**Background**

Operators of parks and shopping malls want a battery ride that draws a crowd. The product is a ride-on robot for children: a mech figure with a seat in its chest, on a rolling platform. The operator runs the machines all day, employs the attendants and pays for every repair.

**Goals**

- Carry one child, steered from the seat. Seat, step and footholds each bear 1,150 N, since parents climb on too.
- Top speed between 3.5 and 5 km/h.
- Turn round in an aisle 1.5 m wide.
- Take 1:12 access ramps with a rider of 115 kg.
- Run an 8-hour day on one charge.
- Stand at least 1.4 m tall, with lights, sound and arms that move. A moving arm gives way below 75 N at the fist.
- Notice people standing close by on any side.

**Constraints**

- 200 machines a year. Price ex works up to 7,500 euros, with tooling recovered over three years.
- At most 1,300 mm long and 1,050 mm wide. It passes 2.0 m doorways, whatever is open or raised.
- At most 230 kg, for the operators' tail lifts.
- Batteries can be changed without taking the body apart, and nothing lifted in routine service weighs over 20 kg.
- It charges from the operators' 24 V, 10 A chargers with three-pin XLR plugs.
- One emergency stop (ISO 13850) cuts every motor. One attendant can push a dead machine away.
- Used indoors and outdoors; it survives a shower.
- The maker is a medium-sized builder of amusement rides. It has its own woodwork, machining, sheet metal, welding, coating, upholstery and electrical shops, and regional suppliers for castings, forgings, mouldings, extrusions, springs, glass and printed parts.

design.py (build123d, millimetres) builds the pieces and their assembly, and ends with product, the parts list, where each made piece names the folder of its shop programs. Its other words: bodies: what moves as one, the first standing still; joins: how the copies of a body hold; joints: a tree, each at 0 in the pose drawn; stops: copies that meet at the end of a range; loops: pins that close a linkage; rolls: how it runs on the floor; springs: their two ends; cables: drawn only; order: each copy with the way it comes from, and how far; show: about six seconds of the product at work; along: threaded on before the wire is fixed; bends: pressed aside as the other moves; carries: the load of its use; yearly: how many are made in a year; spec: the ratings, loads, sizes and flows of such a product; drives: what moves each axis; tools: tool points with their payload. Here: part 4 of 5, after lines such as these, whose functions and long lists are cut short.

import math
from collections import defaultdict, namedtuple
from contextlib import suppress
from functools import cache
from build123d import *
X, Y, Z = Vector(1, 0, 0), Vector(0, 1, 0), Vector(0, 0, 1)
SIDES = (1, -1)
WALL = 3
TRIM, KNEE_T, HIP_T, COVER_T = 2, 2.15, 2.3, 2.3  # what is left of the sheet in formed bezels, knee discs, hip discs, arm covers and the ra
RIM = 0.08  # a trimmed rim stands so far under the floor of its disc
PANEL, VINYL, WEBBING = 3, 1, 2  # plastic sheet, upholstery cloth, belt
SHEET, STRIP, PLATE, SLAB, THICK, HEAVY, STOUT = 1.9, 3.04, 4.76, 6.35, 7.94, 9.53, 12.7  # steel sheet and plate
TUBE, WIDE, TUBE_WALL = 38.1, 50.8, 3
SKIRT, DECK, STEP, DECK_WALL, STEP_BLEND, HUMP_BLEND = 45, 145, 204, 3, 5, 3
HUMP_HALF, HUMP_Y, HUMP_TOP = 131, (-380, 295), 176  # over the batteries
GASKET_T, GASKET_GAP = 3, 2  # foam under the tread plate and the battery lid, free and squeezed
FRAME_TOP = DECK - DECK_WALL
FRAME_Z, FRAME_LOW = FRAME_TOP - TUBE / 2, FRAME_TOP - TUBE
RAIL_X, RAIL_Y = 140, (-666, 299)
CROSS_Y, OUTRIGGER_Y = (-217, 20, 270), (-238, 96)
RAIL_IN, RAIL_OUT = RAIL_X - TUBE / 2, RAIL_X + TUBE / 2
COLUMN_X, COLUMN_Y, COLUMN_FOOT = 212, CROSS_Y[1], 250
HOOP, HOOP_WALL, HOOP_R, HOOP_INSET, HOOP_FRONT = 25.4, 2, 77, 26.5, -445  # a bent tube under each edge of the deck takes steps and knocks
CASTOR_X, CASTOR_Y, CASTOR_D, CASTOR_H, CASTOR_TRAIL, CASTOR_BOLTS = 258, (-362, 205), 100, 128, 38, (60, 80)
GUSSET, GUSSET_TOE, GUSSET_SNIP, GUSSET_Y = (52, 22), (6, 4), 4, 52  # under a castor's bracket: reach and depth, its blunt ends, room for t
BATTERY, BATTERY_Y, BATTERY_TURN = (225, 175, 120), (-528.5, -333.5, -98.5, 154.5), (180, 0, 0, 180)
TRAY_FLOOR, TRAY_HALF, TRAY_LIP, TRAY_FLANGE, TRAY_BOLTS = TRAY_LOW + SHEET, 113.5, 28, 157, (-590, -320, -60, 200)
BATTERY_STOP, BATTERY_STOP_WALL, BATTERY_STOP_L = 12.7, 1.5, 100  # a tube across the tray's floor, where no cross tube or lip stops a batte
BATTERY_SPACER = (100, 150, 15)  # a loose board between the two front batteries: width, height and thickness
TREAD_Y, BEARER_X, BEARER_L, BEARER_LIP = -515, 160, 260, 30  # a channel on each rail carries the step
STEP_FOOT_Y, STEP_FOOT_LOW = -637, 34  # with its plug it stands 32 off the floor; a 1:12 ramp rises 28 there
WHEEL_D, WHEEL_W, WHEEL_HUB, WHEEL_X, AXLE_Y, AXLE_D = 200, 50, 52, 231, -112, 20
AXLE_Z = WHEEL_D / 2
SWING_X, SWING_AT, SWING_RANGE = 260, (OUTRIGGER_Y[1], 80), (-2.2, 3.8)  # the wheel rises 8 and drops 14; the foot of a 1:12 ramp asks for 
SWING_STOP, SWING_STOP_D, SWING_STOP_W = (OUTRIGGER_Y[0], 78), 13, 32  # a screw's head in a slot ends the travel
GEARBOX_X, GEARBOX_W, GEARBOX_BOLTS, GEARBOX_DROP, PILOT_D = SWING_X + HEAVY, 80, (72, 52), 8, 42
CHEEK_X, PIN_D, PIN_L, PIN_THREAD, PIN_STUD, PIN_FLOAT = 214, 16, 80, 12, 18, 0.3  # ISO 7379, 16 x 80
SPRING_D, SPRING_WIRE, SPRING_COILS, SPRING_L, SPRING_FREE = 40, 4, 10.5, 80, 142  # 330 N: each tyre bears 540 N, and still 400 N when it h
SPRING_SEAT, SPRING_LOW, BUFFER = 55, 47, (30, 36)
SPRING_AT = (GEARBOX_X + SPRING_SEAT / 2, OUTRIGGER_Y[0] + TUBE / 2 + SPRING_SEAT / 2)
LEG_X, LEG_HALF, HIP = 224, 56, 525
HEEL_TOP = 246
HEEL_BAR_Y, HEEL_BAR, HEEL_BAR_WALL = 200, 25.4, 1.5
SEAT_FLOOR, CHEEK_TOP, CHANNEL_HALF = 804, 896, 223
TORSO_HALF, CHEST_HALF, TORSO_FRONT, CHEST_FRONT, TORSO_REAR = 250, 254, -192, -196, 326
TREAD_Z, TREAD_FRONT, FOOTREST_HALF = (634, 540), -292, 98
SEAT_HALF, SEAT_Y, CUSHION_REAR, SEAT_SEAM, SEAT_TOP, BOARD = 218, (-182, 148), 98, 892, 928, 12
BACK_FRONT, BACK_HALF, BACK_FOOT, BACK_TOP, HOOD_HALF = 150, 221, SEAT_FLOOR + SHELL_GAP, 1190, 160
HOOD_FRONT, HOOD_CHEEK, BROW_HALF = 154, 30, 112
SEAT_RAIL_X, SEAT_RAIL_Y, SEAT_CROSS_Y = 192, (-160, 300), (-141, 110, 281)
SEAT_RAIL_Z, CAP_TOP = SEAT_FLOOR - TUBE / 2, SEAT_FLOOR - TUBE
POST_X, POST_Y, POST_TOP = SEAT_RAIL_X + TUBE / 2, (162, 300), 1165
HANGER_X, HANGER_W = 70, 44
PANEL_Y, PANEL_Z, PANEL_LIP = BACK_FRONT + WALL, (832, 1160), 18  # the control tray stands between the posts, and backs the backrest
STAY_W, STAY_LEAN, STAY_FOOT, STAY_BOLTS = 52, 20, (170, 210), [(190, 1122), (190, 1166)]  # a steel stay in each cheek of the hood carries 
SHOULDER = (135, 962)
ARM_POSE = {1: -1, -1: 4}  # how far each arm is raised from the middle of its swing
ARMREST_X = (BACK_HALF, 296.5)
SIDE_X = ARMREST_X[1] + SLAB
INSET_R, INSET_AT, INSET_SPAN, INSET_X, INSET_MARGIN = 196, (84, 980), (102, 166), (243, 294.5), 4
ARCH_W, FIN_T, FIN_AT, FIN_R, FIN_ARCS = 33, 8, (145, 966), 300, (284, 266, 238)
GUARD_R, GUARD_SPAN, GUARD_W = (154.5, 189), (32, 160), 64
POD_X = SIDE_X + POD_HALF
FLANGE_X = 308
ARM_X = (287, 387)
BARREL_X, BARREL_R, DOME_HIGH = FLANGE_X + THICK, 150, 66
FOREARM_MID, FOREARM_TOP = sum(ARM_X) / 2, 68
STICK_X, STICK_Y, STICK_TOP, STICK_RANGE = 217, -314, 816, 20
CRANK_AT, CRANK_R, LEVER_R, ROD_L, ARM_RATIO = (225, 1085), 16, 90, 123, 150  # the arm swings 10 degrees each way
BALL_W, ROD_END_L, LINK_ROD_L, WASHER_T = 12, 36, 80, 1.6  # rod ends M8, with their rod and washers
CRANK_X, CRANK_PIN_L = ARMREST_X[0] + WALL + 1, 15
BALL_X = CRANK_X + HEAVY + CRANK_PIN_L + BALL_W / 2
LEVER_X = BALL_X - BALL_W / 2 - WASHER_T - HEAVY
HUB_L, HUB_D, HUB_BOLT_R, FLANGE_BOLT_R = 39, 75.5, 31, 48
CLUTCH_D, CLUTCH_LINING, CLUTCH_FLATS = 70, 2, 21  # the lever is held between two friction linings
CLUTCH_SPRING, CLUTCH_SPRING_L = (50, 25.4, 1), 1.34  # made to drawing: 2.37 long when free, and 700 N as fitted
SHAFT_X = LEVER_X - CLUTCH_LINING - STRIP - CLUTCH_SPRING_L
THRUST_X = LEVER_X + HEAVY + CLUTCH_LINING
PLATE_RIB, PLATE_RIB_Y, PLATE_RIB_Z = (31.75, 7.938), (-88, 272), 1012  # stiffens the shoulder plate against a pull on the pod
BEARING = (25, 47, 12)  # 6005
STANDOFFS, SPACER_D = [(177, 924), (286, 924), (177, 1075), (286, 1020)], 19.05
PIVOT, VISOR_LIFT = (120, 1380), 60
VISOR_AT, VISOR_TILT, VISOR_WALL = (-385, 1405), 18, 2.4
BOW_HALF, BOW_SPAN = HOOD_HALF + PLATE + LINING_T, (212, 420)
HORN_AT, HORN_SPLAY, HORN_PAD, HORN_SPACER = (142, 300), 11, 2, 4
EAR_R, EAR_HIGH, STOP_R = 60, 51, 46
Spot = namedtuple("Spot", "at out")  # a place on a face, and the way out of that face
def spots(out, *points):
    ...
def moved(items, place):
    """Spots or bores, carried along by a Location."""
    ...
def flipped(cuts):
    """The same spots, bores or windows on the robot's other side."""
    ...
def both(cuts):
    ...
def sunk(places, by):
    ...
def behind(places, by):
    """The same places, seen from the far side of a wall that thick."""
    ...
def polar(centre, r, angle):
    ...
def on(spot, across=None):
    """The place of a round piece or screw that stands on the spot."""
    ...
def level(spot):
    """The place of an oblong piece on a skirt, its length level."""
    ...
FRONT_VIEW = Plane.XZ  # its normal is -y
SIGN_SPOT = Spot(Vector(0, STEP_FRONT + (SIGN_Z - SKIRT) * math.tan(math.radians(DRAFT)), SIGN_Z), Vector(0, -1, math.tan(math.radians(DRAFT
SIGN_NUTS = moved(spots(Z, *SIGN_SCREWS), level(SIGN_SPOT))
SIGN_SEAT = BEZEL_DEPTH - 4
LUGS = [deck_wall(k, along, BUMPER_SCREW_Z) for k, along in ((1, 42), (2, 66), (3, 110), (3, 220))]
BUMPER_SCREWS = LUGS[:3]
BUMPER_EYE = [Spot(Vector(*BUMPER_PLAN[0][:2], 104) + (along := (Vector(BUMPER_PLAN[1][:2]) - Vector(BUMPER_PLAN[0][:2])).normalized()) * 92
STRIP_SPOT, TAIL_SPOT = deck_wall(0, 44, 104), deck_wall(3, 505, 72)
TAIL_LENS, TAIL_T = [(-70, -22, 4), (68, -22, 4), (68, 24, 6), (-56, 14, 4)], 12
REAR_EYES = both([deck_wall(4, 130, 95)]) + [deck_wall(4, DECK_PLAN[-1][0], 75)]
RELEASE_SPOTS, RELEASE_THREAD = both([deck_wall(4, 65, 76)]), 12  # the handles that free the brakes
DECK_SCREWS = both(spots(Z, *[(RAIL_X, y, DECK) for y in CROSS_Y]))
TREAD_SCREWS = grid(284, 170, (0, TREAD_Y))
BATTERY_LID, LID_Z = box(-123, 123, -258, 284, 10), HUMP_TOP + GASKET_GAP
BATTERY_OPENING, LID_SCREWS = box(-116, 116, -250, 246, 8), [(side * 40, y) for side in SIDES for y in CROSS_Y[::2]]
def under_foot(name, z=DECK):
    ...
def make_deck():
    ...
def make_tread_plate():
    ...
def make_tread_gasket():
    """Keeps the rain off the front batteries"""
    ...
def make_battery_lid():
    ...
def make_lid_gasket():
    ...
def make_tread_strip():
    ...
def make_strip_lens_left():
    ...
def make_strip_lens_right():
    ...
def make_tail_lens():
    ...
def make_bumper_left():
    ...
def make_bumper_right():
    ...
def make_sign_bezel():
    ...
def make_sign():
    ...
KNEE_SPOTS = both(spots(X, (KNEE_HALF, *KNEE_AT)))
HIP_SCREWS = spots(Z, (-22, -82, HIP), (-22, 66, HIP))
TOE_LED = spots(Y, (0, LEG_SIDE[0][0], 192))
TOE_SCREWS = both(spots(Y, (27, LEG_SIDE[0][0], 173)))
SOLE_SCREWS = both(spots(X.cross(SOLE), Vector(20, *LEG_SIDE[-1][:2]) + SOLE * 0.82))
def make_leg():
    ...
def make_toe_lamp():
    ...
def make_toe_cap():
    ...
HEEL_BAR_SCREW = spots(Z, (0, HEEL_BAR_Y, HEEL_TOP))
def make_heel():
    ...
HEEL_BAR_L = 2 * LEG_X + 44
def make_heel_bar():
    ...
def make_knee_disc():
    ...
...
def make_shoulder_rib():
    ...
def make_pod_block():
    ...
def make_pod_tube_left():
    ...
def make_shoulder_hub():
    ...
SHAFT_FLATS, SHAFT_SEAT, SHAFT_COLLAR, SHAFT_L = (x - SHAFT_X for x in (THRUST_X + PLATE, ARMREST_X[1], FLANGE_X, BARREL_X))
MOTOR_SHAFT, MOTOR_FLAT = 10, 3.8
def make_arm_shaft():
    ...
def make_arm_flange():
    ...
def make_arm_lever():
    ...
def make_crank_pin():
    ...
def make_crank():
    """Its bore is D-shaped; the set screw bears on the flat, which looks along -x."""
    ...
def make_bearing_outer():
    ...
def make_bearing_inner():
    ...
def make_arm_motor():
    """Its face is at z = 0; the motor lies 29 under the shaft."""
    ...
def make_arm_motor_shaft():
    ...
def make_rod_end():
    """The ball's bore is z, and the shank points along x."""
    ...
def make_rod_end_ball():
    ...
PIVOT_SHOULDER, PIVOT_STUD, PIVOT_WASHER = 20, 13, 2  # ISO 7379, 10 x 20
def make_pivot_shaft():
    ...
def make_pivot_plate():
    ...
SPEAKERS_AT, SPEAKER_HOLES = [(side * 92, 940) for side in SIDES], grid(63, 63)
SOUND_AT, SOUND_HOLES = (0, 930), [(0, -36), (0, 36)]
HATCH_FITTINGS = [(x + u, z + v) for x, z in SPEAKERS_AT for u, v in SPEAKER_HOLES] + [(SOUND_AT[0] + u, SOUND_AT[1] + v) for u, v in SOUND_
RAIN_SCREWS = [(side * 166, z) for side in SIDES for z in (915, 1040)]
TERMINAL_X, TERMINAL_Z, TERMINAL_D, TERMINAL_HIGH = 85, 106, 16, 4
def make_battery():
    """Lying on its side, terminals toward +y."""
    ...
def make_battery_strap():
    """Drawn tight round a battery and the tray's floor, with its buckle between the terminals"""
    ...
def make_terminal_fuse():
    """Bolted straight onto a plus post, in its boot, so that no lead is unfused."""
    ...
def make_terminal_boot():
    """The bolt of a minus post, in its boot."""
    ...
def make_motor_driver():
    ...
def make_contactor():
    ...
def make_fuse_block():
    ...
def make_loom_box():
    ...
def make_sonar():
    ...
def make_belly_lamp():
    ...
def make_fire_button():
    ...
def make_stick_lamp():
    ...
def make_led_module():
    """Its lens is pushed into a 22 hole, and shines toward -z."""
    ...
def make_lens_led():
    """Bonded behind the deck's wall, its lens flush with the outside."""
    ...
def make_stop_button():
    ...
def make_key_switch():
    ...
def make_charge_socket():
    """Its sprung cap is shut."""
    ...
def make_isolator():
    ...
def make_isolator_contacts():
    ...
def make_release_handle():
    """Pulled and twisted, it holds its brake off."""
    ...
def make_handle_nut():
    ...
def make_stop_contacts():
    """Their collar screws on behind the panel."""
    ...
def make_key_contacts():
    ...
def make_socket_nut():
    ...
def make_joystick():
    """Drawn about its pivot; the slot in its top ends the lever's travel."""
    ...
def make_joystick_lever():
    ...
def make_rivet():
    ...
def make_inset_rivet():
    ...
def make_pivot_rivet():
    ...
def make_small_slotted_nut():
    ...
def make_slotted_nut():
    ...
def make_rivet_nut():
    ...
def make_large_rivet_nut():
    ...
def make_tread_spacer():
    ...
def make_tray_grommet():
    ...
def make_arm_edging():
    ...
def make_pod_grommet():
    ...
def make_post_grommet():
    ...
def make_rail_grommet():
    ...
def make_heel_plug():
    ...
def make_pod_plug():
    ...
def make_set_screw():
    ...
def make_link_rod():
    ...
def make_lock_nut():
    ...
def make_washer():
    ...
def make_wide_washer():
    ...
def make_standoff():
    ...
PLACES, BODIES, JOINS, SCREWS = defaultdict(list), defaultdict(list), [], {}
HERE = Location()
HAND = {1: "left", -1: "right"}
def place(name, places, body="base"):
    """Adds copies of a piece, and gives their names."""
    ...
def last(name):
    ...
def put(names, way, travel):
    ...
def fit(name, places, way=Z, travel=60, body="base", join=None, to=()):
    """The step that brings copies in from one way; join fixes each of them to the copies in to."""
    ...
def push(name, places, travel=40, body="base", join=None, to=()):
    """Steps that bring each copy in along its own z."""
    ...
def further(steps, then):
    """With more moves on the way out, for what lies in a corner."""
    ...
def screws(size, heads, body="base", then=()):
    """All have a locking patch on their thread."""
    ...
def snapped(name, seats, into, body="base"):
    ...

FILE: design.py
def rivets(heads, into, name="Rivet"):
    return push(name, [on(s) for s in heads], 14, join="stake", to=[into])


def nuts(seats, into, body="base", name="Slotted nut"):
    return push(name, [on(s) for s in seats], 14, body, "crimp", [into])


def laid(name, seats, body="base", travel=20):
    return push(name, [on(s) for s in seats], travel, body)


def sleeved(name, size, heads, body="base"):
    """Screws that bear on sleeves, so that the hollow pieces between are held but not crushed."""
    length = TUBES[name][0]
    return laid(name, sunk(heads, length), body, length + 1) + screws(size, heads, body)


def group(name, steps, way, travel):
    return [{"group": name, "steps": steps}, *put([f"@{name}"], way, travel)]


def sided(items, side):
    return items if side > 0 else flipped(items)


def outward(side, x, y, z, across=Y):
    """The place of a round piece whose z runs outward from x."""
    return Plane((side * x, y, z), across, X * side).location


def span(x, side, t):
    """The place of a piece that is drawn from x = 0 to t, and lies outward of x."""
    return Pos(x if side > 0 else -x - t, 0, 0)


def raised(points, t, at):
    """Screw heads on a flat piece of that thickness."""
    return moved(spots(Z, *[(u, v, t) for u, v in points]), at)


def half_turn(side):
    return Rot(0, 0, 90 - 90 * side)


def spring_seat_at(side, z):
    return Pos(side * SPRING_AT[0], SPRING_AT[1], z)


SPRING_Z = (SPRING_LOW + SLAB, SPRING_LOW + SLAB + SPRING_L)

def base_frame():
    """All welds, here and further on, are MIG fillets; each weldment is coated before its rivet nuts and grommets go in."""
    rails = ["Rail-1", "Rail-2"]
    steps = fit("Rail", [along_y(side * RAIL_X, RAIL_Y[0], FRAME_Z) for side in SIDES])
    steps += fit("Cross tube", [along_x(-RAIL_IN, y, FRAME_Z) for y in CROSS_Y], join="weld", to=rails)
    steps += fit("Nose tube", [along_x(-RAIL_IN, RAIL_Y[0] + TUBE / 2, FRAME_Z)], join="weld", to=rails)
    for side, rail in zip(SIDES, rails):
        steps += fit("Hoop", [Pos(0, 0, FRAME_TOP - HOOP / 2) * Rot(0, 90 - 90 * side, 0)], join="weld", to=[rail])
        for name, y in zip(("Outrigger", "Rear outrigger"), OUTRIGGER_Y):
            steps += fit(name, [outward(side, RAIL_OUT, y, FRAME_Z)], join="weld", to=[rail, last("Hoop")])
        steps += push("Bumper lug", [level(s) * Pos(0, 0, -DECK_WALL - SLAB) for s in sided(LUGS, side)], join="weld", to=[last("Hoop")])
        for name, x, t in (("Inner cheek", CHEEK_X, HEAVY), ("Outer cheek", OUTER_CHEEK_X, THICK)):
            steps += fit(name, [beside(x, side, t)], -Z, join="weld", to=[last("Rear outrigger")])
        steps += fit("Swing stop", [beside(GEARBOX_X + 1, side, SLAB)], -Z, join="weld", to=[last("Outrigger")])
        steps += fit("Spring seat", [spring_seat_at(side, SPRING_Z[1]) * half_turn(-side)], join="weld", to=[last("Outrigger")])
        for y in CASTOR_Y:
            steps += fit("Castor bracket", [Pos(side * CASTOR_X, y, CASTOR_H) * half_turn(side)], join="weld", to=[rail])
            gussets = [Pos(side * RAIL_OUT, y + end * GUSSET_Y, CASTOR_H) * half_turn(side) * FRONT_VIEW.offset(-SLAB / 2).location for end in SIDES]
            steps += fit("Castor gusset", gussets, -Z, join="weld", to=[rail, last("Castor bracket")])
        steps += fit("Column foot", [outward(side, RAIL_OUT, COLUMN_Y, FRAME_Z, Y * side)], join="weld", to=[rail])
        steps += fit("Column", [Pos(side * COLUMN_X, COLUMN_Y, FRAME_TOP)], join="weld", to=[last("Column foot")])
        steps += fit("Column cap", [Pos(side * COLUMN_X, 0, CAP_TOP - STOUT)], join="weld", to=[last("Column")])
        steps += fit("Tread bearer", [Pos(0, TREAD_Y, 0) * half_turn(side)], join="weld", to=[rail])
        steps += fit("Step foot", [Pos(side * RAIL_X, STEP_FOOT_Y, STEP_FOOT_LOW)], -Z, join="weld", to=[rail])
    steps = group("base frame", steps, Z, 60)
    for k, (side, rail) in enumerate(zip(SIDES, rails), 1):
        for seats, into in ((sunk(DECK_SCREWS[:3], DECK_WALL), rail), (TREAD_NUTS[:2], f"Tread bearer-{k}"), (LOOM_BOX_NUTS, f"Column foot-{k}")):
            steps += nuts(sided(seats, side), into, name="Rivet nut")
        steps += nuts(sided(TRAY_SCREWS, side), rail, name="Large rivet nut")
        steps += push("Rail grommet", [on(*sided(RAIL_WAY, side)) * Pos(0, 0, -TUBE_WALL)], 10, join="snap", to=[rail])
        steps += push("Loom box", [on(Spot(Vector(side * LOOM_BOX_X, COLUMN_Y, FRAME_LOW), -Z), X)])
        steps += push("Pod plug", [on(Spot(Vector(side * RAIL_X, STEP_FOOT_Y, STEP_FOOT_LOW), -Z), X)], 20, join="press", to=[f"Step foot-{k}"])
    steps += nuts(LID_NUTS[::2], "Cross tube-1", name="Rivet nut") + nuts(LID_NUTS[1::2], "Cross tube-3", name="Rivet nut")
    return steps + screws("FLANGED M5x12", both(sunk(LOOM_BOX_NUTS, -2)))


CASTORS = {f"{end} {HAND[side]} castor": Vector(side * CASTOR_X, y, CASTOR_H) for end, y in zip(("front", "rear"), CASTOR_Y) for side in SIDES}


def castors():
    steps = []
    for name, at in CASTORS.items():
        steps += put(place("Castor plate", [Pos(at)]) + place("Castor fork", [Pos(at)], name) + place("Castor wheel", [Pos(at)], f"{name} wheel"), -Z, 100)
    for side in SIDES:
        heads = spots(-Z, *[(u, v, -3) for u, v in CASTOR_SCREWS if u * side > 0])
        steps += screws("ISO4017 M8x12", [s for at in CASTORS.values() for s in moved(heads, Pos(at))], then=[(side * 14, 0, 0), (0, 0, -100)])
    return steps


def wheel_drive(side):
    """Built at the bench, hung on its pin, and then pressed up against its spring until the stop screw goes in."""
    swing, wheel, out, flank = f"{HAND[side]} swing", f"{HAND[side]} wheel", X * side, lambda *where: sided(on_flank(*where), side)
    shaft, hub_end = outward(side, 0, AXLE_Y, AXLE_Z), flank(WHEEL_X - WHEEL_HUB / 2, [(AXLE_Y, AXLE_Z)], -1)
    upper = push("Buffer", [spring_seat_at(side, SPRING_Z[1]) * Rot(180, 0, 0)], 10)
    steps = fit("Swing arm", [beside(SWING_X, side, HEAVY)], body=swing)
    steps += fit("Swing boss", [outward(side, BOSS_X, *SWING_AT)], out, 60, swing, "weld", [last("Swing arm")])
    steps += fit("Spring seat", [spring_seat_at(side, SPRING_LOW) * half_turn(side)], out, 60, swing, "weld", [last("Swing arm")])
    steps += push("Swing bush", [on(s) for s in flank(BOSS_X, [SWING_AT], -1) + flank(BOSS_X + BOSS_L, [SWING_AT])], 20, swing, "press", [last("Swing boss")])
    steps += put(place("Gearmotor", [Pos(side * (GEARBOX_X + GEARBOX_W / 2), AXLE_Y, AXLE_Z)], swing) + place("Gearmotor output", [shaft], wheel), out, 100)
    steps += screws("ISO4762 M8x90", flank(GEARBOX_X + GEARBOX_W, GEARBOX_SCREWS), swing) + fit("Key", [shaft * KEY_AT], Y, 10, wheel, "press", [last("Gearmotor output")])
    steps += put([copy for name in ("Drive wheel", "Tyre") for copy in place(name, [shaft * Pos(0, 0, WHEEL_X)], wheel)], -out, 60)
    steps += laid("Shaft washer", hub_end, wheel) + screws("ISO4762 M8x20", sunk(hub_end, -STRIP), wheel)
    steps += push("Buffer", [spring_seat_at(side, SPRING_Z[0])], 10, swing) + push("Drive spring", [spring_seat_at(side, SPRING_Z[0])])
    steps = upper + group(f"{HAND[side]} wheel drive", steps, -Z, 160) + laid("Swing pin", flank(OUTER_CHEEK_X + THICK, [SWING_AT]), travel=100)
    return steps + screws("ISO4762 M8x10", flank(GEARBOX_X, [SWING_STOP]), swing)


def battery_at(k):
    return Pos(0, BATTERY_Y[k], TRAY_FLOOR) * Rot(0, 0, BATTERY_TURN[k])


def post_of(k, pole):
    return moved(spots(Y, (pole * TERMINAL_X, BATTERY[1] / 2 + TERMINAL_HIGH, TERMINAL_Z)), battery_at(k))[0]


def batteries():
    tray = fit("Battery tray", [HERE])
    tray += fit("Battery stop", [along_x(-BATTERY_STOP_L / 2, y, TRAY_FLOOR + BATTERY_STOP / 2) for y in BATTERY_STOP_Y[1:]], join="weld", to=["Battery tray-1"])
    for side in SIDES:
        tray += fit("Tray grommet", [beside(TRAY_HALF, side, SHEET)], X * side, 10, join="snap", to=["Battery tray-1"])
    steps = group("battery tray", tray, -Z, 110) + screws("ISO7380 M6x16", both(sunk(TRAY_SCREWS, -SHEET)))
    steps += fit("Battery", [battery_at(k) for k in range(4)], travel=130, join="rests", to=["Battery tray-1"])
    for k in range(4):
        steps += [{"put": place("Battery strap", [battery_at(k)]), "in_place": "threaded"}]
        JOINS.extend([last("Battery strap"), other, "tie"] for other in (f"Battery-{k + 1}", "Battery tray-1"))
    for name, pole in (("Terminal fuse", 1), ("Terminal boot", -1)):
        steps += push(name, [on(post_of(k, pole), X) for k in range(4)], 9)
    spacer = Pos(0, BATTERY_STOP_Y[0] + BATTERY_SPACER[2] / 2, TRAY_FLOOR) * FRONT_VIEW.location
    return steps + fit("Battery spacer", [spacer], travel=160, join="rests", to=["Battery tray-1"])


def controls():
    steps, heads = [], []
    for name, (at, pattern, t) in UNITS.items():
        steps += fit(name, [CONTROLS * Pos(*at)], Y, 200)
        heads += raised(pattern, t, CONTROLS * Pos(*at))
    return steps + screws("ISO7045 M3x6", heads)


def leg(side):
    at = Pos(side * LEG_X, 0, 0)
    steps = fit("Toe lamp", [at]) + nuts(moved(TOE_SCREWS, at), last("Toe lamp")) + snapped("LED module", moved(TOE_LED, at), last("Toe lamp"))
    steps += fit("Leg", [at], Y, 200) + screws("FLANGED M5x16", moved(sunk(TOE_SCREWS, -WALL), at))
    steps += nuts(moved(KNEE_SPOTS + sided(HIP_SCREWS, side), at), last("Leg"))
    steps += laid("Knee disc", moved(sunk(KNEE_SPOTS, -RIM), at), travel=40) + screws("FLANGED M5x12", moved(sunk(KNEE_SPOTS, -RIM - KNEE_T), at))
    heel = fit("Heel", [at]) + nuts(moved(SOLE_SCREWS + HEEL_BAR_SCREW, at), last("Heel"))
    steps += group(f"{HAND[side]} heel", heel, Y, 200) + screws("FLANGED M5x16", moved(sunk(SOLE_SCREWS, -WALL), at))
    steps = fit("Toe cap", [at], Z, 80) + group(f"{HAND[side]} leg", steps, Z, 80)
    return steps + rivets(moved(under_foot("cap", FRAME_TOP), at), last("Toe cap")) + rivets(moved(under_foot("heel", FRAME_TOP), at), last("Heel"))


def platform():
    steps = fit("Deck", [HERE]) + push("Lens LED", [on(s) for s in both(behind([STRIP_SPOT, TAIL_SPOT], DECK_WALL))], 20, join="glue", to=["Deck-1"])
    for side, hand in HAND.items():
        steps += push(f"Strip lens {hand}", [level(*sided([STRIP_SPOT], side))], join="glue", to=["Deck-1"])
        tail, = sided([TAIL_SPOT], side)
        steps += fit("Tail lens", [level(tail) if side > 0 else level(*behind([tail], -TAIL_T))], tail.out, join="glue", to=["Deck-1"])
    steps += fit("Tread strip", TREAD_STRIPS, join="glue", to=["Deck-1"]) + leg(1) + leg(-1)
    bar = fit("Heel bar", [along_x(-HEEL_BAR_L / 2, HEEL_BAR_Y, HEEL_TOP + HEEL_BAR / 2)])
    bar += push("Heel plug", [outward(side, HEEL_BAR_L / 2, HEEL_BAR_Y, HEEL_TOP + HEEL_BAR / 2) for side in SIDES], 20, join="press", to=["Heel bar-1"])
    steps += bar + sleeved("Heel sleeve", "FLANGED M5x35", both(moved(sunk(HEEL_BAR_SCREW, -HEEL_BAR), Pos(LEG_X, 0, 0))))
    steps = group("deck and legs", steps, Z, 740) + screws("FLANGED M5x16", DECK_SCREWS)
    for side, hand in HAND.items():
        bumper = fit(f"Bumper {hand}", [HERE]) + nuts(sided(behind(BUMPER_SCREWS, 0), side), f"Bumper {hand}-1") + snapped("Sonar", sided(BUMPER_EYE, side), f"Bumper {hand}-1")
        steps += group(f"{hand} bumper", bumper, Vector(side, -0.6).normalized(), 100)
    steps += screws("FLANGED M5x20", both(behind(BUMPER_SCREWS, DECK_WALL + SLAB)))
    steps += nuts(SIGN_NUTS, "Deck-1", name="Rivet nut") + push("Sign bezel", [level(SIGN_SPOT)]) + push("Sign", [level(SIGN_SPOT) * Pos(0, 0, SIGN_SEAT)])
    steps += sleeved("Sign sleeve", "FLANGED M5x40", sunk(SIGN_NUTS, -SIGN_SEAT - PANEL))
    steps += laid("Tread spacer", TREAD_NUTS) + fit("Tread gasket", [Pos(0, 0, STEP)]) + fit("Tread plate", [Pos(0, 0, STEP + GASKET_GAP)])
    steps += screws("FLANGED M5x20", raised(TREAD_SCREWS, PLATE, Pos(0, 0, STEP + GASKET_GAP)))
    steps += fit("Lid gasket", [Pos(0, 0, HUMP_TOP)]) + fit("Battery lid", [Pos(0, 0, LID_Z)]) + sleeved("Lid sleeve", "FLANGED M5x50", raised(LID_SCREWS, PANEL, Pos(0, 0, LID_Z)))
    steps += snapped("Sonar", STEP_EYE, "Rail-1") + snapped("Sonar", flipped(STEP_EYE), "Rail-2") + snapped("Sonar", REAR_EYES, "Deck-1")
    return steps + push("Release handle", [level(s) for s in RELEASE_SPOTS]) + laid("Handle nut", behind(RELEASE_SPOTS, DECK_WALL))


TREAD_STRIPS = [Pos(0, -651, STEP) * Rot(0, 0, 180), *[Pos(side * 160.5, -517, STEP) * Rot(0, 0, -90 * side) for side in SIDES]]


def torso():
    steps = fit("Torso", [HERE]) + fit("Belly", [HERE], Vector(0, -1, -1).normalized(), 120) + rivets(behind(BELLY_RIVETS, WALL), "Belly-1")
    steps += snapped("Belly lamp", BELLY_LAMP, "Torso-1") + nuts(both(HIP_SPOT), "Torso-1")
    steps += laid("Hip disc", both(sunk(HIP_SPOT, -RIM)), travel=40) + push("Hip gear", [on(s, Y) for s in both(sunk(HIP_SPOT, -RIM - HIP_T))])
    steps += screws("FLANGED M5x16", both(sunk(HIP_SPOT, -RIM - HIP_T - PANEL)))
    for side in SIDES:
        steps += fit("Flank panel", [beside(CHEST_HALF, side, PANEL)], X * side) + fit("Cheek panel", [beside(CHEST_HALF, side, PANEL)], X * side)
    steps += rivets(both(on_flank(CHEST_HALF + PANEL, FLANK_RIVETS + CHEEK_RIVETS)), "Torso-1")
    return group("torso", steps, Z, 320) + screws("FLANGED M5x16", both(moved(HIP_SCREWS, Pos(LEG_X, 0, WALL))))


def seat_frame():
    rails, steps = [f"Seat rail {hand}-1" for hand in HAND.values()], []
    steps += fit("Seat cross tube", [along_x(-SEAT_CROSS_L / 2, y, SEAT_RAIL_Z) for y in SEAT_CROSS_Y], join="weld", to=rails)
    for side, rail in zip(SIDES, rails):
        steps += fit(f"Seat rail {HAND[side]}", [Plane((side * SEAT_RAIL_X, SEAT_RAIL_Y[0], SEAT_RAIL_Z), X, Y).location], X * side)
        steps += fit("Post", [beside(POST_X - THICK, side, THICK)], join="weld", to=[rail]) + fit("Stick lug", [beside(STICK_LUG_X, side, THICK)], -Z, join="weld", to=[rail])
    steps += fit("Top tube", [along_x(-TOP_TUBE_L / 2, TOP_TUBE_Y, POST_TOP - TUBE / 2)], join="weld", to=["Post-1", "Post-2"])
    steps += fit("Stay lug", [beside(STAY_X + PLATE, side, THICK) for side in SIDES], -Y, join="weld", to=["Top tube-1"])
    steps += fit("Control tray", [HERE], -Y, join="weld", to=["Post-1", "Post-2"]) + nuts(PANEL_NUTS, "Control tray-1", name="Rivet nut")
    steps += fit("Standoff", [along_y(x, PANEL_Y, z) for x, z in PANEL_STANDOFFS], -Y, 20, join="press", to=["Control tray-1"])
    steps += fit("Hanger", [Pos(side * HANGER_X, HANGER_Y + STOUT, 0) * FRONT_VIEW.location for side in SIDES], -Y, join="weld", to=["Seat cross tube-1"])
    for side, rail, post in zip(SIDES, rails, ("Post-1", "Post-2")):
        steps += nuts(sided(BOARD_NUTS[:2], side), rail, name="Rivet nut") + nuts(sided(BELT_SCREWS[:1], side), rail, name="Large rivet nut")
        steps += fit("Post grommet", [beside(POST_X - THICK, side, THICK)], X * side, 20, join="snap", to=[post])
    steps = group("seat frame", steps, Z, 330) + laid("Rail sleeve", sunk(CAP_SPOTS, TUBE - TUBE_WALL), travel=40)
    return steps + laid("Wide washer", CAP_SPOTS) + screws("ISO4762 M8x50", sunk(CAP_SPOTS, -2))


def stick(side):
    at, name, body = Pos(side * STICK_X, 0, 0), f"Stick box {HAND[side]}", f"{HAND[side]} stick"
    pivot = at * Pos(0, STICK_Y, STICK_PIVOT_Z)
    bar = fit("Stick arm", [at * Plane((0, STICK_ARM_Y[0], STICK_ARM_Z), X, Y).location], -Y, 120)
    bar += screws("ISO4762 M8x20", sided(on_flank(STICK_LUG_X, STICK_BOLTS, -1), side), then=[(-side * 60, 0, 0), (0, 120, 0), (0, 0, 120)])
    steps = fit(name, [at]) + nuts(moved(JOYSTICK_NUTS, at), last(name), name="Small slotted nut")
    steps += push("Stick lamp", [at * on(*STICK_LENS, X)], 20, join="snap", to=[last(name)]) + snapped("Fire button", moved(sided(STICK_BUTTON, side), at), last(name))
    steps += put(place("Joystick", [pivot]) + place("Joystick lever", [pivot], body), Z, 60) + screws("FLANGED M4x12", moved(sunk(JOYSTICK_NUTS, -3), at))
    steps += fit("Stick grip", [at * Pos(0, STICK_Y, GRIP_Z)], Z, 20, body)
    return bar + group(f"{HAND[side]} stick box", steps, -Y, 210) + sleeved("Stick sleeve", "FLANGED M5x35", moved(both(STICK_SCREWS), at))


def footrest():
    steps = fit("Footrest plate", [FRONT_VIEW.offset(-TORSO_FRONT).location])
    steps += fit("Footrest web", [beside(-HEAVY / 2, 1, HEAVY)], -Y, join="weld", to=["Footrest plate-1"])
    steps += fit("Upper rung", [Pos(0, 0, TREAD_Z[0] - RUNG_T)], -Y, 120, join="weld", to=["Footrest plate-1", "Footrest web-1"])
    steps += fit("Lower rung", [Pos(0, 0, TREAD_Z[1] - RUNG_T)], -Z, join="weld", to=["Footrest web-1"])
    spacers = laid("Footrest spacer", sunk(FOOTREST_BOLTS, HANGER_Y - TORSO_FRONT), travel=40)
    return spacers + group("footrest", steps, -Y, 60) + screws("ISO7380 M8x40", sunk(FOOTREST_BOLTS, -PLATE))


def linkage(side):
    """The crank pin and the lever's end as drawn, in the side view."""
    end = Vector(polar(SHOULDER, LEVER_R, -ARM_POSE[side]))
    down = end - Vector(CRANK_AT)
    turn = math.degrees(math.acos((CRANK_R ** 2 + down.length ** 2 - ROD_L ** 2) / (2 * CRANK_R * down.length)))
    return Vector(0, *polar(CRANK_AT, CRANK_R, math.degrees(math.atan2(down.Y, down.X)) + turn)), Vector(0, end.X, end.Y)


def arm_at(side):
    return Pos(0, *SHOULDER) * Rot(-ARM_POSE[side], 0, 0) * Pos(0, -SHOULDER[0], -SHOULDER[1])


def arm_motor(side):
    body, across = f"{HAND[side]} crank", linkage(side)[0] - Vector(0, *CRANK_AT)
    motor = place("Arm motor", [outward(side, POST_X - THICK, *CRANK_AT, Y * side)]) + place("Arm motor shaft", [outward(side, POST_X - THICK, *CRANK_AT, across)], body)
    steps = [{"put": motor, "path": [(-32 * side, 0, 0), (0, 0, -100), (-60 * side, 0, 0), (0, 200, 0)]}]
    steps += screws("ISO4762 M5x16", sided(on_flank(POST_X, ARM_MOTOR_SCREWS), side))
    crank = outward(side, CRANK_X, *CRANK_AT, across)
    return steps + push("Crank", [crank], body=body) + laid("Set screw", moved(spots(-X, (-MOTOR_FLAT - 10, 0, HEAVY / 2)), crank), body, 12)


def link_rod(side):
    body, (pin, end), x = f"{HAND[side]} rod", linkage(side), X * side * BALL_X
    down = (end - pin).normalized()
    middle = on(Spot(x + (pin + end) / 2, down), X)
    steps = fit("Link rod", [middle * Pos(0, 0, LINK_ROD_L / 2)], body=body)
    for at, way, ball in ((pin, down, "crank"), (end, -down, "arm")):
        eye = Plane(x + at, way, X * side).location
        steps += fit("Lock nut", [on(Spot(x + at + way * ROD_END_L, way), X)], -way, 30, body)
        steps += put(place("Rod end", [eye], body) + place("Rod end ball", [eye], f"{HAND[side]} {ball}"), -way, 20)
    return group(body, steps, X * side, 30)


def shoulder_plate(side):
    """The weldment, with its rivet nuts, plug and grommets."""
    out, at, spine = X * side, beside(ARMREST_X[1], side, SLAB), f"Pod tube {HAND[side]}"
    rib = Plane((side * (ARMREST_X[1] - PLATE_RIB[0] / 2), PLATE_RIB_Y[0], PLATE_RIB_Z), X, Y).location
    steps = fit("Shoulder plate", [at]) + fit("Shoulder rib", [rib], -out, join="weld", to=[last("Shoulder plate")])
    steps += fit("Pod block", [Pos(side * (SIDE_X + POD_BLOCK[0] / 2), POD_BLOCK_Y, SPINE_TOP - POD_BLOCK_L)], out, join="weld", to=[last("Shoulder plate")])
    end = Vector(side * SPINE_X, SPINE_Y[1], SPINE_TOP - TUBE / 2)
    steps += fit(spine, [Plane(end, X, -Y).location], out, join="weld", to=[last("Pod block")]) + push("Pod plug", [along_y(*end)], 20, join="press", to=[last(spine)])
    steps += nuts(moved(sunk(POD_RAIL_SCREWS, WALL), Pos(side * POD_X, 0, 0)), last(spine), name="Rivet nut")
    return steps + [step for name in ("Pod grommet", "Arm edging") for step in fit(name, [at], -out, 20, join="snap", to=[last("Shoulder plate")])]


def arm_drive(side):
    """Hub, shaft, slip clutch, lever and rod, built on the shoulder plate at the bench.

    The shaft is pressed into the outboard bearing while the hub is still open, so that a tube anvil backs the inner ring.
    The inboard bearing follows under a flat sleeve that bears on both its rings, with the shaft's end and the plate on the anvil.
    """
    body, out, end, flank = f"{HAND[side]} arm", X * side, linkage(side)[1], lambda *where: sided(on_flank(*where), side)
    hub, shaft = outward(side, ARMREST_X[1] - HUB_L, *SHOULDER), lambda x: arm_at(side) * outward(side, x, *SHOULDER)
    flange = arm_at(side) * Pos(0, *SHOULDER) * beside(FLANGE_X, side, THICK)
    housing, bearings, rings = fit("Shoulder hub", [hub]), [], []
    for z, way, travel in ((0, -out, SHAFT_SEAT), (HUB_L - BEARING[2], out, 20)):
        bearings.append(put(place("Bearing outer", [hub * Pos(0, 0, z)]) + place("Bearing inner", [hub * Pos(0, 0, z)], body), way, travel))
        JOINS.append([last("Bearing outer"), last("Shoulder hub"), "press"])
        rings.append(last("Bearing inner"))
    inboard, outboard = bearings
    steps = group(f"{HAND[side]} hub", housing + outboard, -out, 40) + screws("ISO7380 M6x16", flank(SIDE_X, [(SHOULDER[0] + u, SHOULDER[1] + v) for u, v in HUB_SCREWS]))
    stop = moved(flank(FLANGE_X, [ARM_STOP], -1), arm_at(side))
    welded = fit("Arm shaft", [shaft(SHAFT_X)], body=body, join="press", to=rings) + fit("Arm flange", [flange], out, 20, body, "weld", [last("Arm shaft")])
    steps += group(f"{HAND[side]} arm shaft", welded + laid("Washer", stop, body) + screws("ISO4762 M8x10", sunk(stop, -WASHER_T), body), out, 100) + inboard
    stack = lambda *layers: [step for name, x in layers for step in fit(name, [shaft(x)], -out, 30, body)]
    eye = flank(BALL_X + BALL_W / 2, [(end.Y, end.Z)])
    lever = stack(("Arm lever", LEVER_X)) + laid("Washer", flank(LEVER_X + HEAVY, [(end.Y, end.Z)]), body) + link_rod(side)
    lever += laid("Washer", eye, body) + screws("ISO4762 M8x25", sunk(eye, -WASHER_T), body)
    steps += stack(("Lever collar", THRUST_X + PLATE), ("Thrust plate", THRUST_X), ("Clutch lining", LEVER_X + HEAVY)) + group(f"{HAND[side]} lever", lever, -out, 50)
    steps += stack(("Clutch lining", LEVER_X - CLUTCH_LINING), ("Pressure plate", SHAFT_X + CLUTCH_SPRING_L), ("Clutch spring", SHAFT_X), ("Shaft washer", SHAFT_X - STRIP))
    return steps + screws("FLANGED M6x16", flank(SHAFT_X - STRIP, [SHOULDER], -1), body)


def shoulder(side):
    name, crank, out, pin, flank = f"Armrest {HAND[side]}", f"{HAND[side]} crank", X * side, linkage(side)[0], lambda *where: sided(on_flank(*where), side)
    steps = fit(name, [HERE], out, 100) + rivets(flank(ARMREST_X[0] + WALL, ARMREST_RIVETS), "Back-1") + nuts(flank(ARMREST_X[1], PLATE_SCREWS), last(name))
    steps += fit("Armrest inset", [Pos(side * sum(INSET_X) / 2, *INSET_AT) * Rot(INSET_SPAN[0] + 90, 0, 0)], Vector(0, -1, 1).normalized())
    steps += rivets(sided(sunk(INSET_RIVETS, -INSET_T), side), last(name), "Inset rivet")
    steps += laid("Stand-off", flank(POST_X, STANDOFFS), travel=100) + laid("Crank pin", flank(CRANK_X + HEAVY, [(pin.Y, pin.Z)]), crank, 100)
    steps += group(f"{HAND[side]} shoulder", shoulder_plate(side) + arm_drive(side), out, 100)
    steps += screws("ISO4017 M8x100", flank(SIDE_X, STANDOFFS)) + screws("FLANGED M5x16", flank(SIDE_X, PLATE_SCREWS))
    steps += screws("ISO4762 M8x20", flank(BALL_X + BALL_W / 2, [(pin.Y, pin.Z)]), crank)
    return steps + push("Crank bung", [outward(side, ARMREST_X[1], *CRANK_AT)], 20, join="press", to=[last("Shoulder plate")])


def pod(side):
    at, name = Pos(side * POD_X, 0, 0), f"Pod {HAND[side]}"
    steps = fit(name, [at]) + nuts(moved(POD_RIB_SCREWS, at), last(name)) + fit("Pod ribs", [at], -Z)
    steps += sleeved("Rib sleeve", "FLANGED M5x50", moved(sunk(POD_RIB_SCREWS, -POD_RIB_HIGH), at))
    for face in SIDES:
        steps += fit("Nameplate", [at * beside(POD_FACE, face, PANEL)], X * face)
    steps += rivets(moved(both(on_flank(POD_FACE + PANEL, NAMEPLATE_RIVETS)), at), last(name))
    for bezel, light, seats in (("Lamp bezel", "Pod lamp", POD_LAMPS), ("Muzzle", "Muzzle lamp", MUZZLE)):
        steps += push(bezel, [at * on(s) for s in sunk(seats, -RIM)]) + snapped(light, moved(sunk(seats, -RIM - TRIM), at), last(name))
    steps += snapped("Pod cap", moved(sided(POD_CAP, side), at), last(name))
    steps = group(f"{HAND[side]} pod", steps, -Y, 340) + fit("Pod rail", [at])
    return steps + sleeved("Pod sleeve", "FLANGED M5x55", moved(sunk(POD_RAIL_SCREWS, -POD_RAIL_HIGH), at))


def shoulder_trim(side):
    out = X * side
    steps = fit("Guard", [span(SIDE_X, side, GUARD_W)], out) + sleeved("Guard sleeve", "FLANGED M6x70", sided(on_flank(SIDE_X + GUARD_W, GUARD_BOLTS), side))
    steps += fit("Arch", [span(SIDE_X, side, ARCH_W)], out, 100) + fit("Fin", [beside(SIDE_X + ARCH_W, side, FIN_T)], out)
    steps += fit("Arch", [span(SIDE_X + ARCH_W + FIN_T, side, ARCH_W)], out)
    return steps + sleeved("Arch sleeve", "FLANGED M6x80", sided(on_flank(SIDE_X + 2 * ARCH_W + FIN_T, ARCH_BOLTS), side))

def arm(side):
    hand, out, at = HAND[side], X * side, arm_at(side)
    body, wrist = f"{hand} arm", at * FOREARM
    up, ahead, along_forearm = Plane(wrist).z_dir, -Plane(wrist).y_dir, lambda places: moved(sided(places, side), wrist)
    shell = fit(f"Arm {hand}", [at], body=body) + nuts(along_forearm(FOREARM_NUTS), f"Arm {hand}-1", body)
    shell += fit(f"Fist {hand}", [wrist], ahead, 40, body) + nuts(along_forearm(FIST_NUTS), f"Fist {hand}-1", body)
    shell += fit(f"Arm cover {hand}", [wrist * outward(side, FOREARM_OUT, 0, 0, Y * side)], out, 40, body)
    heads = along_forearm(moved(ARM_COVER_SPOTS, outward(1, FOREARM_OUT, 0, 0)))
    shell += sleeved("Hand sleeve", "FLANGED M5x35", heads[:2], body) + sleeved("Cover sleeve", "FLANGED M5x25", heads[2:], body)
    light = fit("Arm lamp", [wrist * Pos((side - 1) * FOREARM_MID, 0, 0)], body=body) + snapped("LED module", along_forearm(behind(ARM_LED, 0)), last("Arm lamp"), body)
    shell += group(f"{hand} arm lamp", light, up, 40) + sleeved("Lamp sleeve", "FLANGED M5x45", along_forearm(sunk(ARM_LAMP_SCREWS, -ARM_LAMP_HIGH)), body)
    steps = group(body, shell, out, 120) + push("Arm spacer", [at * outward(side, BARREL_X, *p) for p in ARM_BOLTS], 100, body)
    dome = at * outward(side, ARM_X[1], *SHOULDER, Y * side)
    light = fit("Dome", [dome], body=body) + nuts(moved(BADGE_NUTS, dome), last("Dome"), body, "Small slotted nut")
    light += snapped("LED module", moved(spots(-Z, (0, 0, 0)), dome), last("Dome"), body)
    steps += group(f"{hand} dome", light, out, 40) + laid("Shaft washer", raised(FLANGE_BOLTS, WALL, dome), body, 80) + screws("ISO4762 M8x85", raised(FLANGE_BOLTS, WALL + STRIP, dome), body)
    return steps + push("Dome badge", [dome * Pos(0, 0, DOME_HIGH)], body=body) + screws("FLANGED M4x12", moved(sunk(BADGE_NUTS, -PANEL), dome), body)


def visor():
    up, outside, on_pivot = Plane(VISOR).z_dir, BOW_HALF + STRIP, lambda x: both(on_flank(x, [PIVOT]))
    steps = []
    for side, plate in zip(SIDES, ("Pivot plate-1", "Pivot plate-2")):
        steps += push("Friction washer", [outward(side, HOOD_HALF + PLATE, *PIVOT)], 20, join="glue", to=[plate])
    bow = fit("Visor bow", [VISOR], body="visor") + fit("Visor", [VISOR], up, 100, "visor") + laid("Horn spacer", moved(spots(Z, *BOW_SCREWS), VISOR), "visor")
    for side in SIDES:
        at = VISOR * HORN[side]
        bow += fit("Horn pad", [at * Pos(0, 0, VISOR_WALL - HORN_SPACER)], up, 20, "visor")
        socket = fit("Horn socket", [at], body="visor") + push("Insert", [at * on(s) for s in SOCKET_SCREWS], 14, "visor", "press", [last("Horn socket")])
        horn = fit("Horn", [at], body="visor") + nuts(moved(HORN_SCREWS, at), last("Horn"), "visor")
        bow += group(f"{HAND[side]} horn socket", socket, up, 100) + group(f"{HAND[side]} horn", horn, up, 100)
        bow += snapped("LED module", moved(HORN_LED, at), last("Horn"), "visor")
    bow += screws("FLANGED M5x20", moved(spots(-Z, *[(u, v, -STRIP) for u, v in BOW_SCREWS]), VISOR), "visor")
    steps += group("visor", bow, up, 260) + screws("ISO4762 M5x6", both(on_flank(HOOD_HALF + PLATE, [STOP_AT])))
    steps += laid("Ear", on_pivot(outside), "visor", 40) + laid("Large washer", on_pivot(outside + WALL), "visor", 60)
    steps += laid("Disc springs", on_pivot(outside + WALL + PIVOT_WASHER), travel=60) + laid("Shoulder screw", on_pivot(HOOD_HALF + PLATE + PIVOT_SHOULDER), travel=80)
    for face, ear in zip(on_pivot(outside + EAR_HIGH), ("Ear-1", "Ear-2")):
        steps += snapped("Ear cap", [face], ear, "visor")
    return steps


SEAT_AT, BACKREST_AT, HEAD_PAD_AT = Pos(0, 0, SEAT_FLOOR), FRONT_VIEW.offset(-BACK_FRONT).location, FRONT_VIEW.offset(-HOOD_FRONT).location


def seat():
    """The covers are glued to their foam."""
    steps = fit("Seat board", [SEAT_AT]) + screws("FLANGED M5x25", raised(BOARD_SCREWS, BOARD, SEAT_AT))
    for name, board, at, travel in (("Backrest", "Backrest board-1", BACKREST_AT, 300), ("Head pad", "Pad board-1", HEAD_PAD_AT, 200)):
        pad = fit(name, [at], join="glue", to=[board]) + fit(f"{name} cover", [at], -Y, 80, join="glue", to=[last(name)])
        steps += group(name.lower(), pad, -Y, travel)
    steps += [{"put": place(name, [HERE]), "in_place": "threaded"} for name in ("Belt buckle", "Belt tongue")] + screws("FLANGED M6x16", sunk(BELT_SCREWS, -WEBBING))
    pad = fit("Seat block", [SEAT_AT], join="glue", to=["Seat board-1"]) + fit("Cushion", [SEAT_AT], join="glue", to=["Seat block-1"])
    pad += fit("Seat cover", [SEAT_AT], Z, 130, join="glue", to=["Seat block-1", "Cushion-1"])
    return steps + [{"group": "seat", "steps": pad}, {"put": ["@seat"], "path": [(0, 0, 16), (0, -70, 0), (0, 0, 100), (0, -330, 0)]}]


HATCH = Plane((0, TORSO_REAR, 0), -X, Y).location


def hatch():
    inside = lambda at: HATCH * Pos(*at) * Rot(180, 0, 0)
    steps = fit("Hatch", [HATCH]) + push("Speaker", [inside(at) for at in SPEAKERS_AT]) + push("Sound module", [inside(SOUND_AT)])
    heads = raised(HATCH_FITTINGS, PANEL, HATCH)
    steps += screws("ISO7045 M3x10", heads) + laid("Speaker nut", behind(heads, PANEL + 2), travel=40)
    outside = HATCH * Pos(0, 0, PANEL)
    steps += nuts(raised(RAIN_SCREWS, PANEL, HATCH), "Hatch-1") + fit("Rain hood", [outside], Y) + screws("FLANGED M5x12", raised(RAIN_SCREWS, COVER_T, outside))
    return group("hatch", steps, Y, 80) + screws("FLANGED M5x16", raised(HATCH_SCREWS, PANEL, HATCH))


def hood():
    """Each pivot plate is riveted through the hood's cheek to the steel stay inside it."""
    steps = fit("Hood", [HERE]) + nuts(HOOD_NUTS, "Hood-1") + fit("Pad board", [HEAD_PAD_AT], -Y, 200) + screws("FLANGED M5x25", raised(PAD_SCREWS, BOARD, HEAD_PAD_AT))
    steps += fit("Hood stay", [beside(STAY_X, side, PLATE) for side in SIDES], Vector(0, *polar((0, 0), 1, STAY_LEAN - 90)), 280) + fit("Pivot shaft", [along_x(0, *PIVOT)], X, 340)
    for k, side in enumerate(SIDES, 1):
        steps += fit("Pivot plate", [beside(HOOD_HALF, side, PLATE)], X * side) + rivets(sided(on_flank(HOOD_HALF + PLATE, PIVOT_RIVETS), side), f"Hood stay-{k}", "Pivot rivet")
        steps += fit("Pillar panel", [beside(HOOD_HALF, side, PANEL)], X * side) + rivets(sided(on_flank(HOOD_HALF + PANEL, PILLAR_RIVETS), side), "Hood-1")
    return group("hood", steps, Z, 100)


def back():
    steps, by_hatch = fit("Back", [HERE]) + nuts(BACK_NUTS, "Back-1"), [(0, 0, -140), (0, 200, 0)]
    for spot, outer, inner in zip(SWITCH_SPOTS, ("Isolator", "Key switch", "Stop button", "Charge socket"), ("Isolator contacts", "Key contacts", "Stop contacts", "Socket nut")):
        steps += push(outer, [on(spot, X)]) + further(push(inner, [on(*behind([spot], WALL), X)], 20), by_hatch)
    steps = group("back", steps + hood() + rivets(behind(HOOD_RIVETS, WALL), "Hood-1"), Z, 400)
    bolts = both(on_flank(STAY_X, STAY_BOLTS, -1))
    steps += further(laid("Washer", bolts), by_hatch) + screws("ISO4762 M8x16", sunk(bolts, -WASHER_T), then=by_hatch)
    return steps + fit("Backrest board", [BACKREST_AT], -Y) + screws("FLANGED M5x25", raised(BACKREST_SCREWS, BOARD, BACKREST_AT))


def each_side(*stages):
    return [step for stage in stages for side in SIDES for step in stage(side)]


ORDER = base_frame() + castors() + each_side(wheel_drive) + batteries() + platform() + torso() + seat_frame() + footrest() + each_side(stick)
ORDER += back() + each_side(arm_motor) + controls() + each_side(shoulder, pod, shoulder_trim) + seat() + each_side(arm) + visor() + hatch()


def copies(piece, name):
    return [at * piece for at in PLACES[name]]


if __name__ == "__main__":
    assembly = Compound(children=[
        *copies(make_rail(), "Rail"),  # Rail
        *copies(make_cross_tube(), "Cross tube"),  # Cross tube
        *copies(make_nose_tube(), "Nose tube"),  # Nose tube
        *copies(make_hoop(), "Hoop"),  # Hoop
        *copies(make_outrigger(), "Outrigger"),  # Outrigger
        *copies(make_rear_outrigger(), "Rear outrigger"),  # Rear outrigger
        *copies(make_bumper_lug(), "Bumper lug"),  # Bumper lug
        *copies(make_inner_cheek(), "Inner cheek"),  # Inner cheek
        *copies(make_outer_cheek(), "Outer cheek"),  # Outer cheek
        *copies(make_swing_stop(), "Swing stop"),  # Swing stop
        *copies(make_spring_seat(), "Spring seat"),  # Spring seat
        *copies(make_castor_bracket(), "Castor bracket"),  # Castor bracket
        *copies(make_castor_gusset(), "Castor gusset"),  # Castor gusset
        *copies(make_column_foot(), "Column foot"),  # Column foot
        *copies(make_column(), "Column"),  # Column
        *copies(make_column_cap(), "Column cap"),  # Column cap
        *copies(make_tread_bearer(), "Tread bearer"),  # Tread bearer
        *copies(make_step_foot(), "Step foot"),  # Step foot
        *copies(make_rivet_nut(), "Rivet nut"),  # Rivet nut
        *copies(make_large_rivet_nut(), "Large rivet nut"),  # Large rivet nut
        *copies(make_rail_grommet(), "Rail grommet"),  # Rail grommet
        *copies(make_loom_box(), "Loom box"),  # Loom box
        *copies(make_castor_plate(), "Castor plate"),  # Castor plate
        *copies(make_castor_fork(), "Castor fork"),  # Castor fork
        *copies(make_castor_wheel(), "Castor wheel"),  # Castor wheel
        *copies(make_buffer(), "Buffer"),  # Buffer
        *copies(make_swing_arm(), "Swing arm"),  # Swing arm
        *copies(make_swing_boss(), "Swing boss"),  # Swing boss
        *copies(make_swing_bush(), "Swing bush"),  # Swing bush
        *copies(make_gearmotor(), "Gearmotor"),  # Gearmotor
        *copies(make_gearmotor_output(), "Gearmotor output"),  # Gearmotor output
        *copies(make_key(), "Key"),  # Key
        *copies(make_drive_wheel(), "Drive wheel"),  # Drive wheel
        *copies(make_tyre(), "Tyre"),  # Tyre
        *copies(make_shaft_washer(), "Shaft washer"),  # Shaft washer
        *copies(make_drive_spring(), "Drive spring"),  # Drive spring
        *copies(make_swing_pin(), "Swing pin"),  # Swing pin
        *copies(make_battery_tray(), "Battery tray"),  # Battery tray
        *copies(make_battery_stop(), "Battery stop"),  # Battery stop
        *copies(make_battery_spacer(), "Battery spacer"),  # Battery spacer
        *copies(make_tray_grommet(), "Tray grommet"),  # Tray grommet
        *copies(make_battery(), "Battery"),  # Battery
        *copies(make_battery_strap(), "Battery strap"),  # Battery strap
        *copies(make_terminal_fuse(), "Terminal fuse"),  # Terminal fuse
        *copies(make_terminal_boot(), "Terminal boot"),  # Terminal boot
        *copies(make_deck(), "Deck"),  # Deck
        *copies(make_lens_led(), "Lens LED"),  # Lens LED
        *copies(make_strip_lens_left(), "Strip lens left"),  # Strip lens left
        *copies(make_tail_lens(), "Tail lens"),  # Tail lens
        *copies(make_strip_lens_right(), "Strip lens right"),  # Strip lens right
        *copies(make_tread_strip(), "Tread strip"),  # Tread strip
        *copies(make_toe_lamp(), "Toe lamp"),  # Toe lamp
        *copies(make_slotted_nut(), "Slotted nut"),  # Slotted nut
        *copies(make_led_module(), "LED module"),  # LED module
        *copies(make_leg(), "Leg"),  # Leg
        *copies(make_knee_disc(), "Knee disc"),  # Knee disc
        *copies(make_heel(), "Heel"),  # Heel
        *copies(make_toe_cap(), "Toe cap"),  # Toe cap
        *copies(make_rivet(), "Rivet"),  # Rivet
        *copies(make_heel_bar(), "Heel bar"),  # Heel bar
        *copies(make_heel_plug(), "Heel plug"),  # Heel plug
        *copies(make_sawn_tube("Heel sleeve"), "Heel sleeve"),  # Heel sleeve
        *copies(make_bumper_left(), "Bumper left"),  # Bumper left
        *copies(make_sonar(), "Sonar"),  # Sonar
        *copies(make_bumper_right(), "Bumper right"),  # Bumper right
        *copies(make_sign_bezel(), "Sign bezel"),  # Sign bezel
        *copies(make_sign(), "Sign"),  # Sign
        *copies(make_sawn_tube("Sign sleeve"), "Sign sleeve"),  # Sign sleeve
        *copies(make_tread_spacer(), "Tread spacer"),  # Tread spacer
        *copies(make_tread_gasket(), "Tread gasket"),  # Tread gasket
        *copies(make_tread_plate(), "Tread plate"),  # Tread plate
        *copies(make_battery_lid(), "Battery lid"),  # Battery lid
        *copies(make_lid_gasket(), "Lid gasket"),  # Lid gasket
        *copies(make_sawn_tube("Lid sleeve"), "Lid sleeve"),  # Lid sleeve
        *copies(make_release_handle(), "Release handle"),  # Release handle
        *copies(make_handle_nut(), "Handle nut"),  # Handle nut
        *copies(make_torso(), "Torso"),  # Torso
        *copies(make_belly(), "Belly"),  # Belly
        *copies(make_belly_lamp(), "Belly lamp"),  # Belly lamp
        *copies(make_hip_disc(), "Hip disc"),  # Hip disc
        *copies(make_hip_gear(), "Hip gear"),  # Hip gear
        *copies(make_flank_panel(), "Flank panel"),  # Flank panel
        *copies(make_cheek_panel(), "Cheek panel"),  # Cheek panel
        *copies(make_seat_cross_tube(), "Seat cross tube"),  # Seat cross tube
        *copies(make_seat_rail_left(), "Seat rail left"),  # Seat rail left
        *copies(make_post(), "Post"),  # Post
        *copies(make_stick_lug(), "Stick lug"),  # Stick lug
        *copies(make_seat_rail_right(), "Seat rail right"),  # Seat rail right
        *copies(make_top_tube(), "Top tube"),  # Top tube
        *copies(make_stay_lug(), "Stay lug"),  # Stay lug
        *copies(make_control_tray(), "Control tray"),  # Control tray
        *copies(make_standoff(), "Standoff"),  # Standoff
        *copies(make_hanger(), "Hanger"),  # Hanger
        *copies(make_post_grommet(), "Post grommet"),  # Post grommet
        *copies(make_sawn_tube("Rail sleeve"), "Rail sleeve"),  # Rail sleeve
        *copies(make_wide_washer(), "Wide washer"),  # Wide washer
        *copies(make_footrest_plate(), "Footrest plate"),  # Footrest plate
        *copies(make_footrest_web(), "Footrest web"),  # Footrest web
        *copies(make_upper_rung(), "Upper rung"),  # Upper rung
        *copies(make_lower_rung(), "Lower rung"),  # Lower rung
        *copies(make_sawn_tube("Footrest spacer"), "Footrest spacer"),  # Footrest spacer
        *copies(make_stick_arm(), "Stick arm"),  # Stick arm
        *copies(make_stick_box_left(), "Stick box left"),  # Stick box left
        *copies(make_small_slotted_nut(), "Small slotted nut"),  # Small slotted nut
        *copies(make_stick_lamp(), "Stick lamp"),  # Stick lamp
        *copies(make_fire_button(), "Fire button"),  # Fire button
        *copies(make_joystick(), "Joystick"),  # Joystick
        *copies(make_joystick_lever(), "Joystick lever"),  # Joystick lever
        *copies(make_stick_grip(), "Stick grip"),  # Stick grip
        *copies(make_sawn_tube("Stick sleeve"), "Stick sleeve"),  # Stick sleeve
        *copies(make_stick_box_right(), "Stick box right"),  # Stick box right
        *copies(make_back(), "Back"),  # Back
        *copies(make_isolator(), "Isolator"),  # Isolator
        *copies(make_isolator_contacts(), "Isolator contacts"),  # Isolator contacts
        *copies(make_key_switch(), "Key switch"),  # Key switch
        *copies(make_key_contacts(), "Key contacts"),  # Key contacts
        *copies(make_stop_button(), "Stop button"),  # Stop button
        *copies(make_stop_contacts(), "Stop contacts"),  # Stop contacts
        *copies(make_charge_socket(), "Charge socket"),  # Charge socket
        *copies(make_socket_nut(), "Socket nut"),  # Socket nut
        *copies(make_hood(), "Hood"),  # Hood
        *copies(make_pad_board(), "Pad board"),  # Pad board
        *copies(make_hood_stay(), "Hood stay"),  # Hood stay
        *copies(make_pivot_shaft(), "Pivot shaft"),  # Pivot shaft
        *copies(make_pivot_plate(), "Pivot plate"),  # Pivot plate
        *copies(make_pivot_rivet(), "Pivot rivet"),  # Pivot rivet
        *copies(make_pillar_panel(), "Pillar panel"),  # Pillar panel
        *copies(make_washer(), "Washer"),  # Washer
        *copies(make_backrest_board(), "Backrest board"),  # Backrest board
        *copies(make_arm_motor(), "Arm motor"),  # Arm motor
        *copies(make_arm_motor_shaft(), "Arm motor shaft"),  # Arm motor shaft
        *copies(make_crank(), "Crank"),  # Crank
        *copies(make_set_screw(), "Set screw"),  # Set screw
        *copies(make_control_board(), "Control board"),  # Control board
        *copies(make_motor_driver(), "Motor driver"),  # Motor driver
        *copies(make_contactor(), "Contactor"),  # Contactor
        *copies(make_fuse_block(), "Fuse block"),  # Fuse block
        *copies(make_armrest_left(), "Armrest left"),  # Armrest left
        *copies(make_armrest_inset(), "Armrest inset"),  # Armrest inset
        *copies(make_inset_rivet(), "Inset rivet"),  # Inset rivet
        *copies(make_sawn_tube("Stand-off"), "Stand-off"),  # Stand-off
        *copies(make_crank_pin(), "Crank pin"),  # Crank pin
        *copies(make_shoulder_plate(), "Shoulder plate"),  # Shoulder plate
        *copies(make_shoulder_rib(), "Shoulder rib"),  # Shoulder rib
        *copies(make_pod_block(), "Pod block"),  # Pod block
        *copies(make_pod_tube_left(), "Pod tube left"),  # Pod tube left
        *copies(make_pod_plug(), "Pod plug"),  # Pod plug
        *copies(make_pod_grommet(), "Pod grommet"),  # Pod grommet
        *copies(make_arm_edging(), "Arm edging"),  # Arm edging
        *copies(make_shoulder_hub(), "Shoulder hub"),  # Shoulder hub
        *copies(make_bearing_outer(), "Bearing outer"),  # Bearing outer
        *copies(make_bearing_inner(), "Bearing inner"),  # Bearing inner
        *copies(make_arm_shaft(), "Arm shaft"),  # Arm shaft
        *copies(make_arm_flange(), "Arm flange"),  # Arm flange
        *copies(make_arm_lever(), "Arm lever"),  # Arm lever
        *copies(make_link_rod(), "Link rod"),  # Link rod
        *copies(make_lock_nut(), "Lock nut"),  # Lock nut
        *copies(make_rod_end(), "Rod end"),  # Rod end
        *copies(make_rod_end_ball(), "Rod end ball"),  # Rod end ball
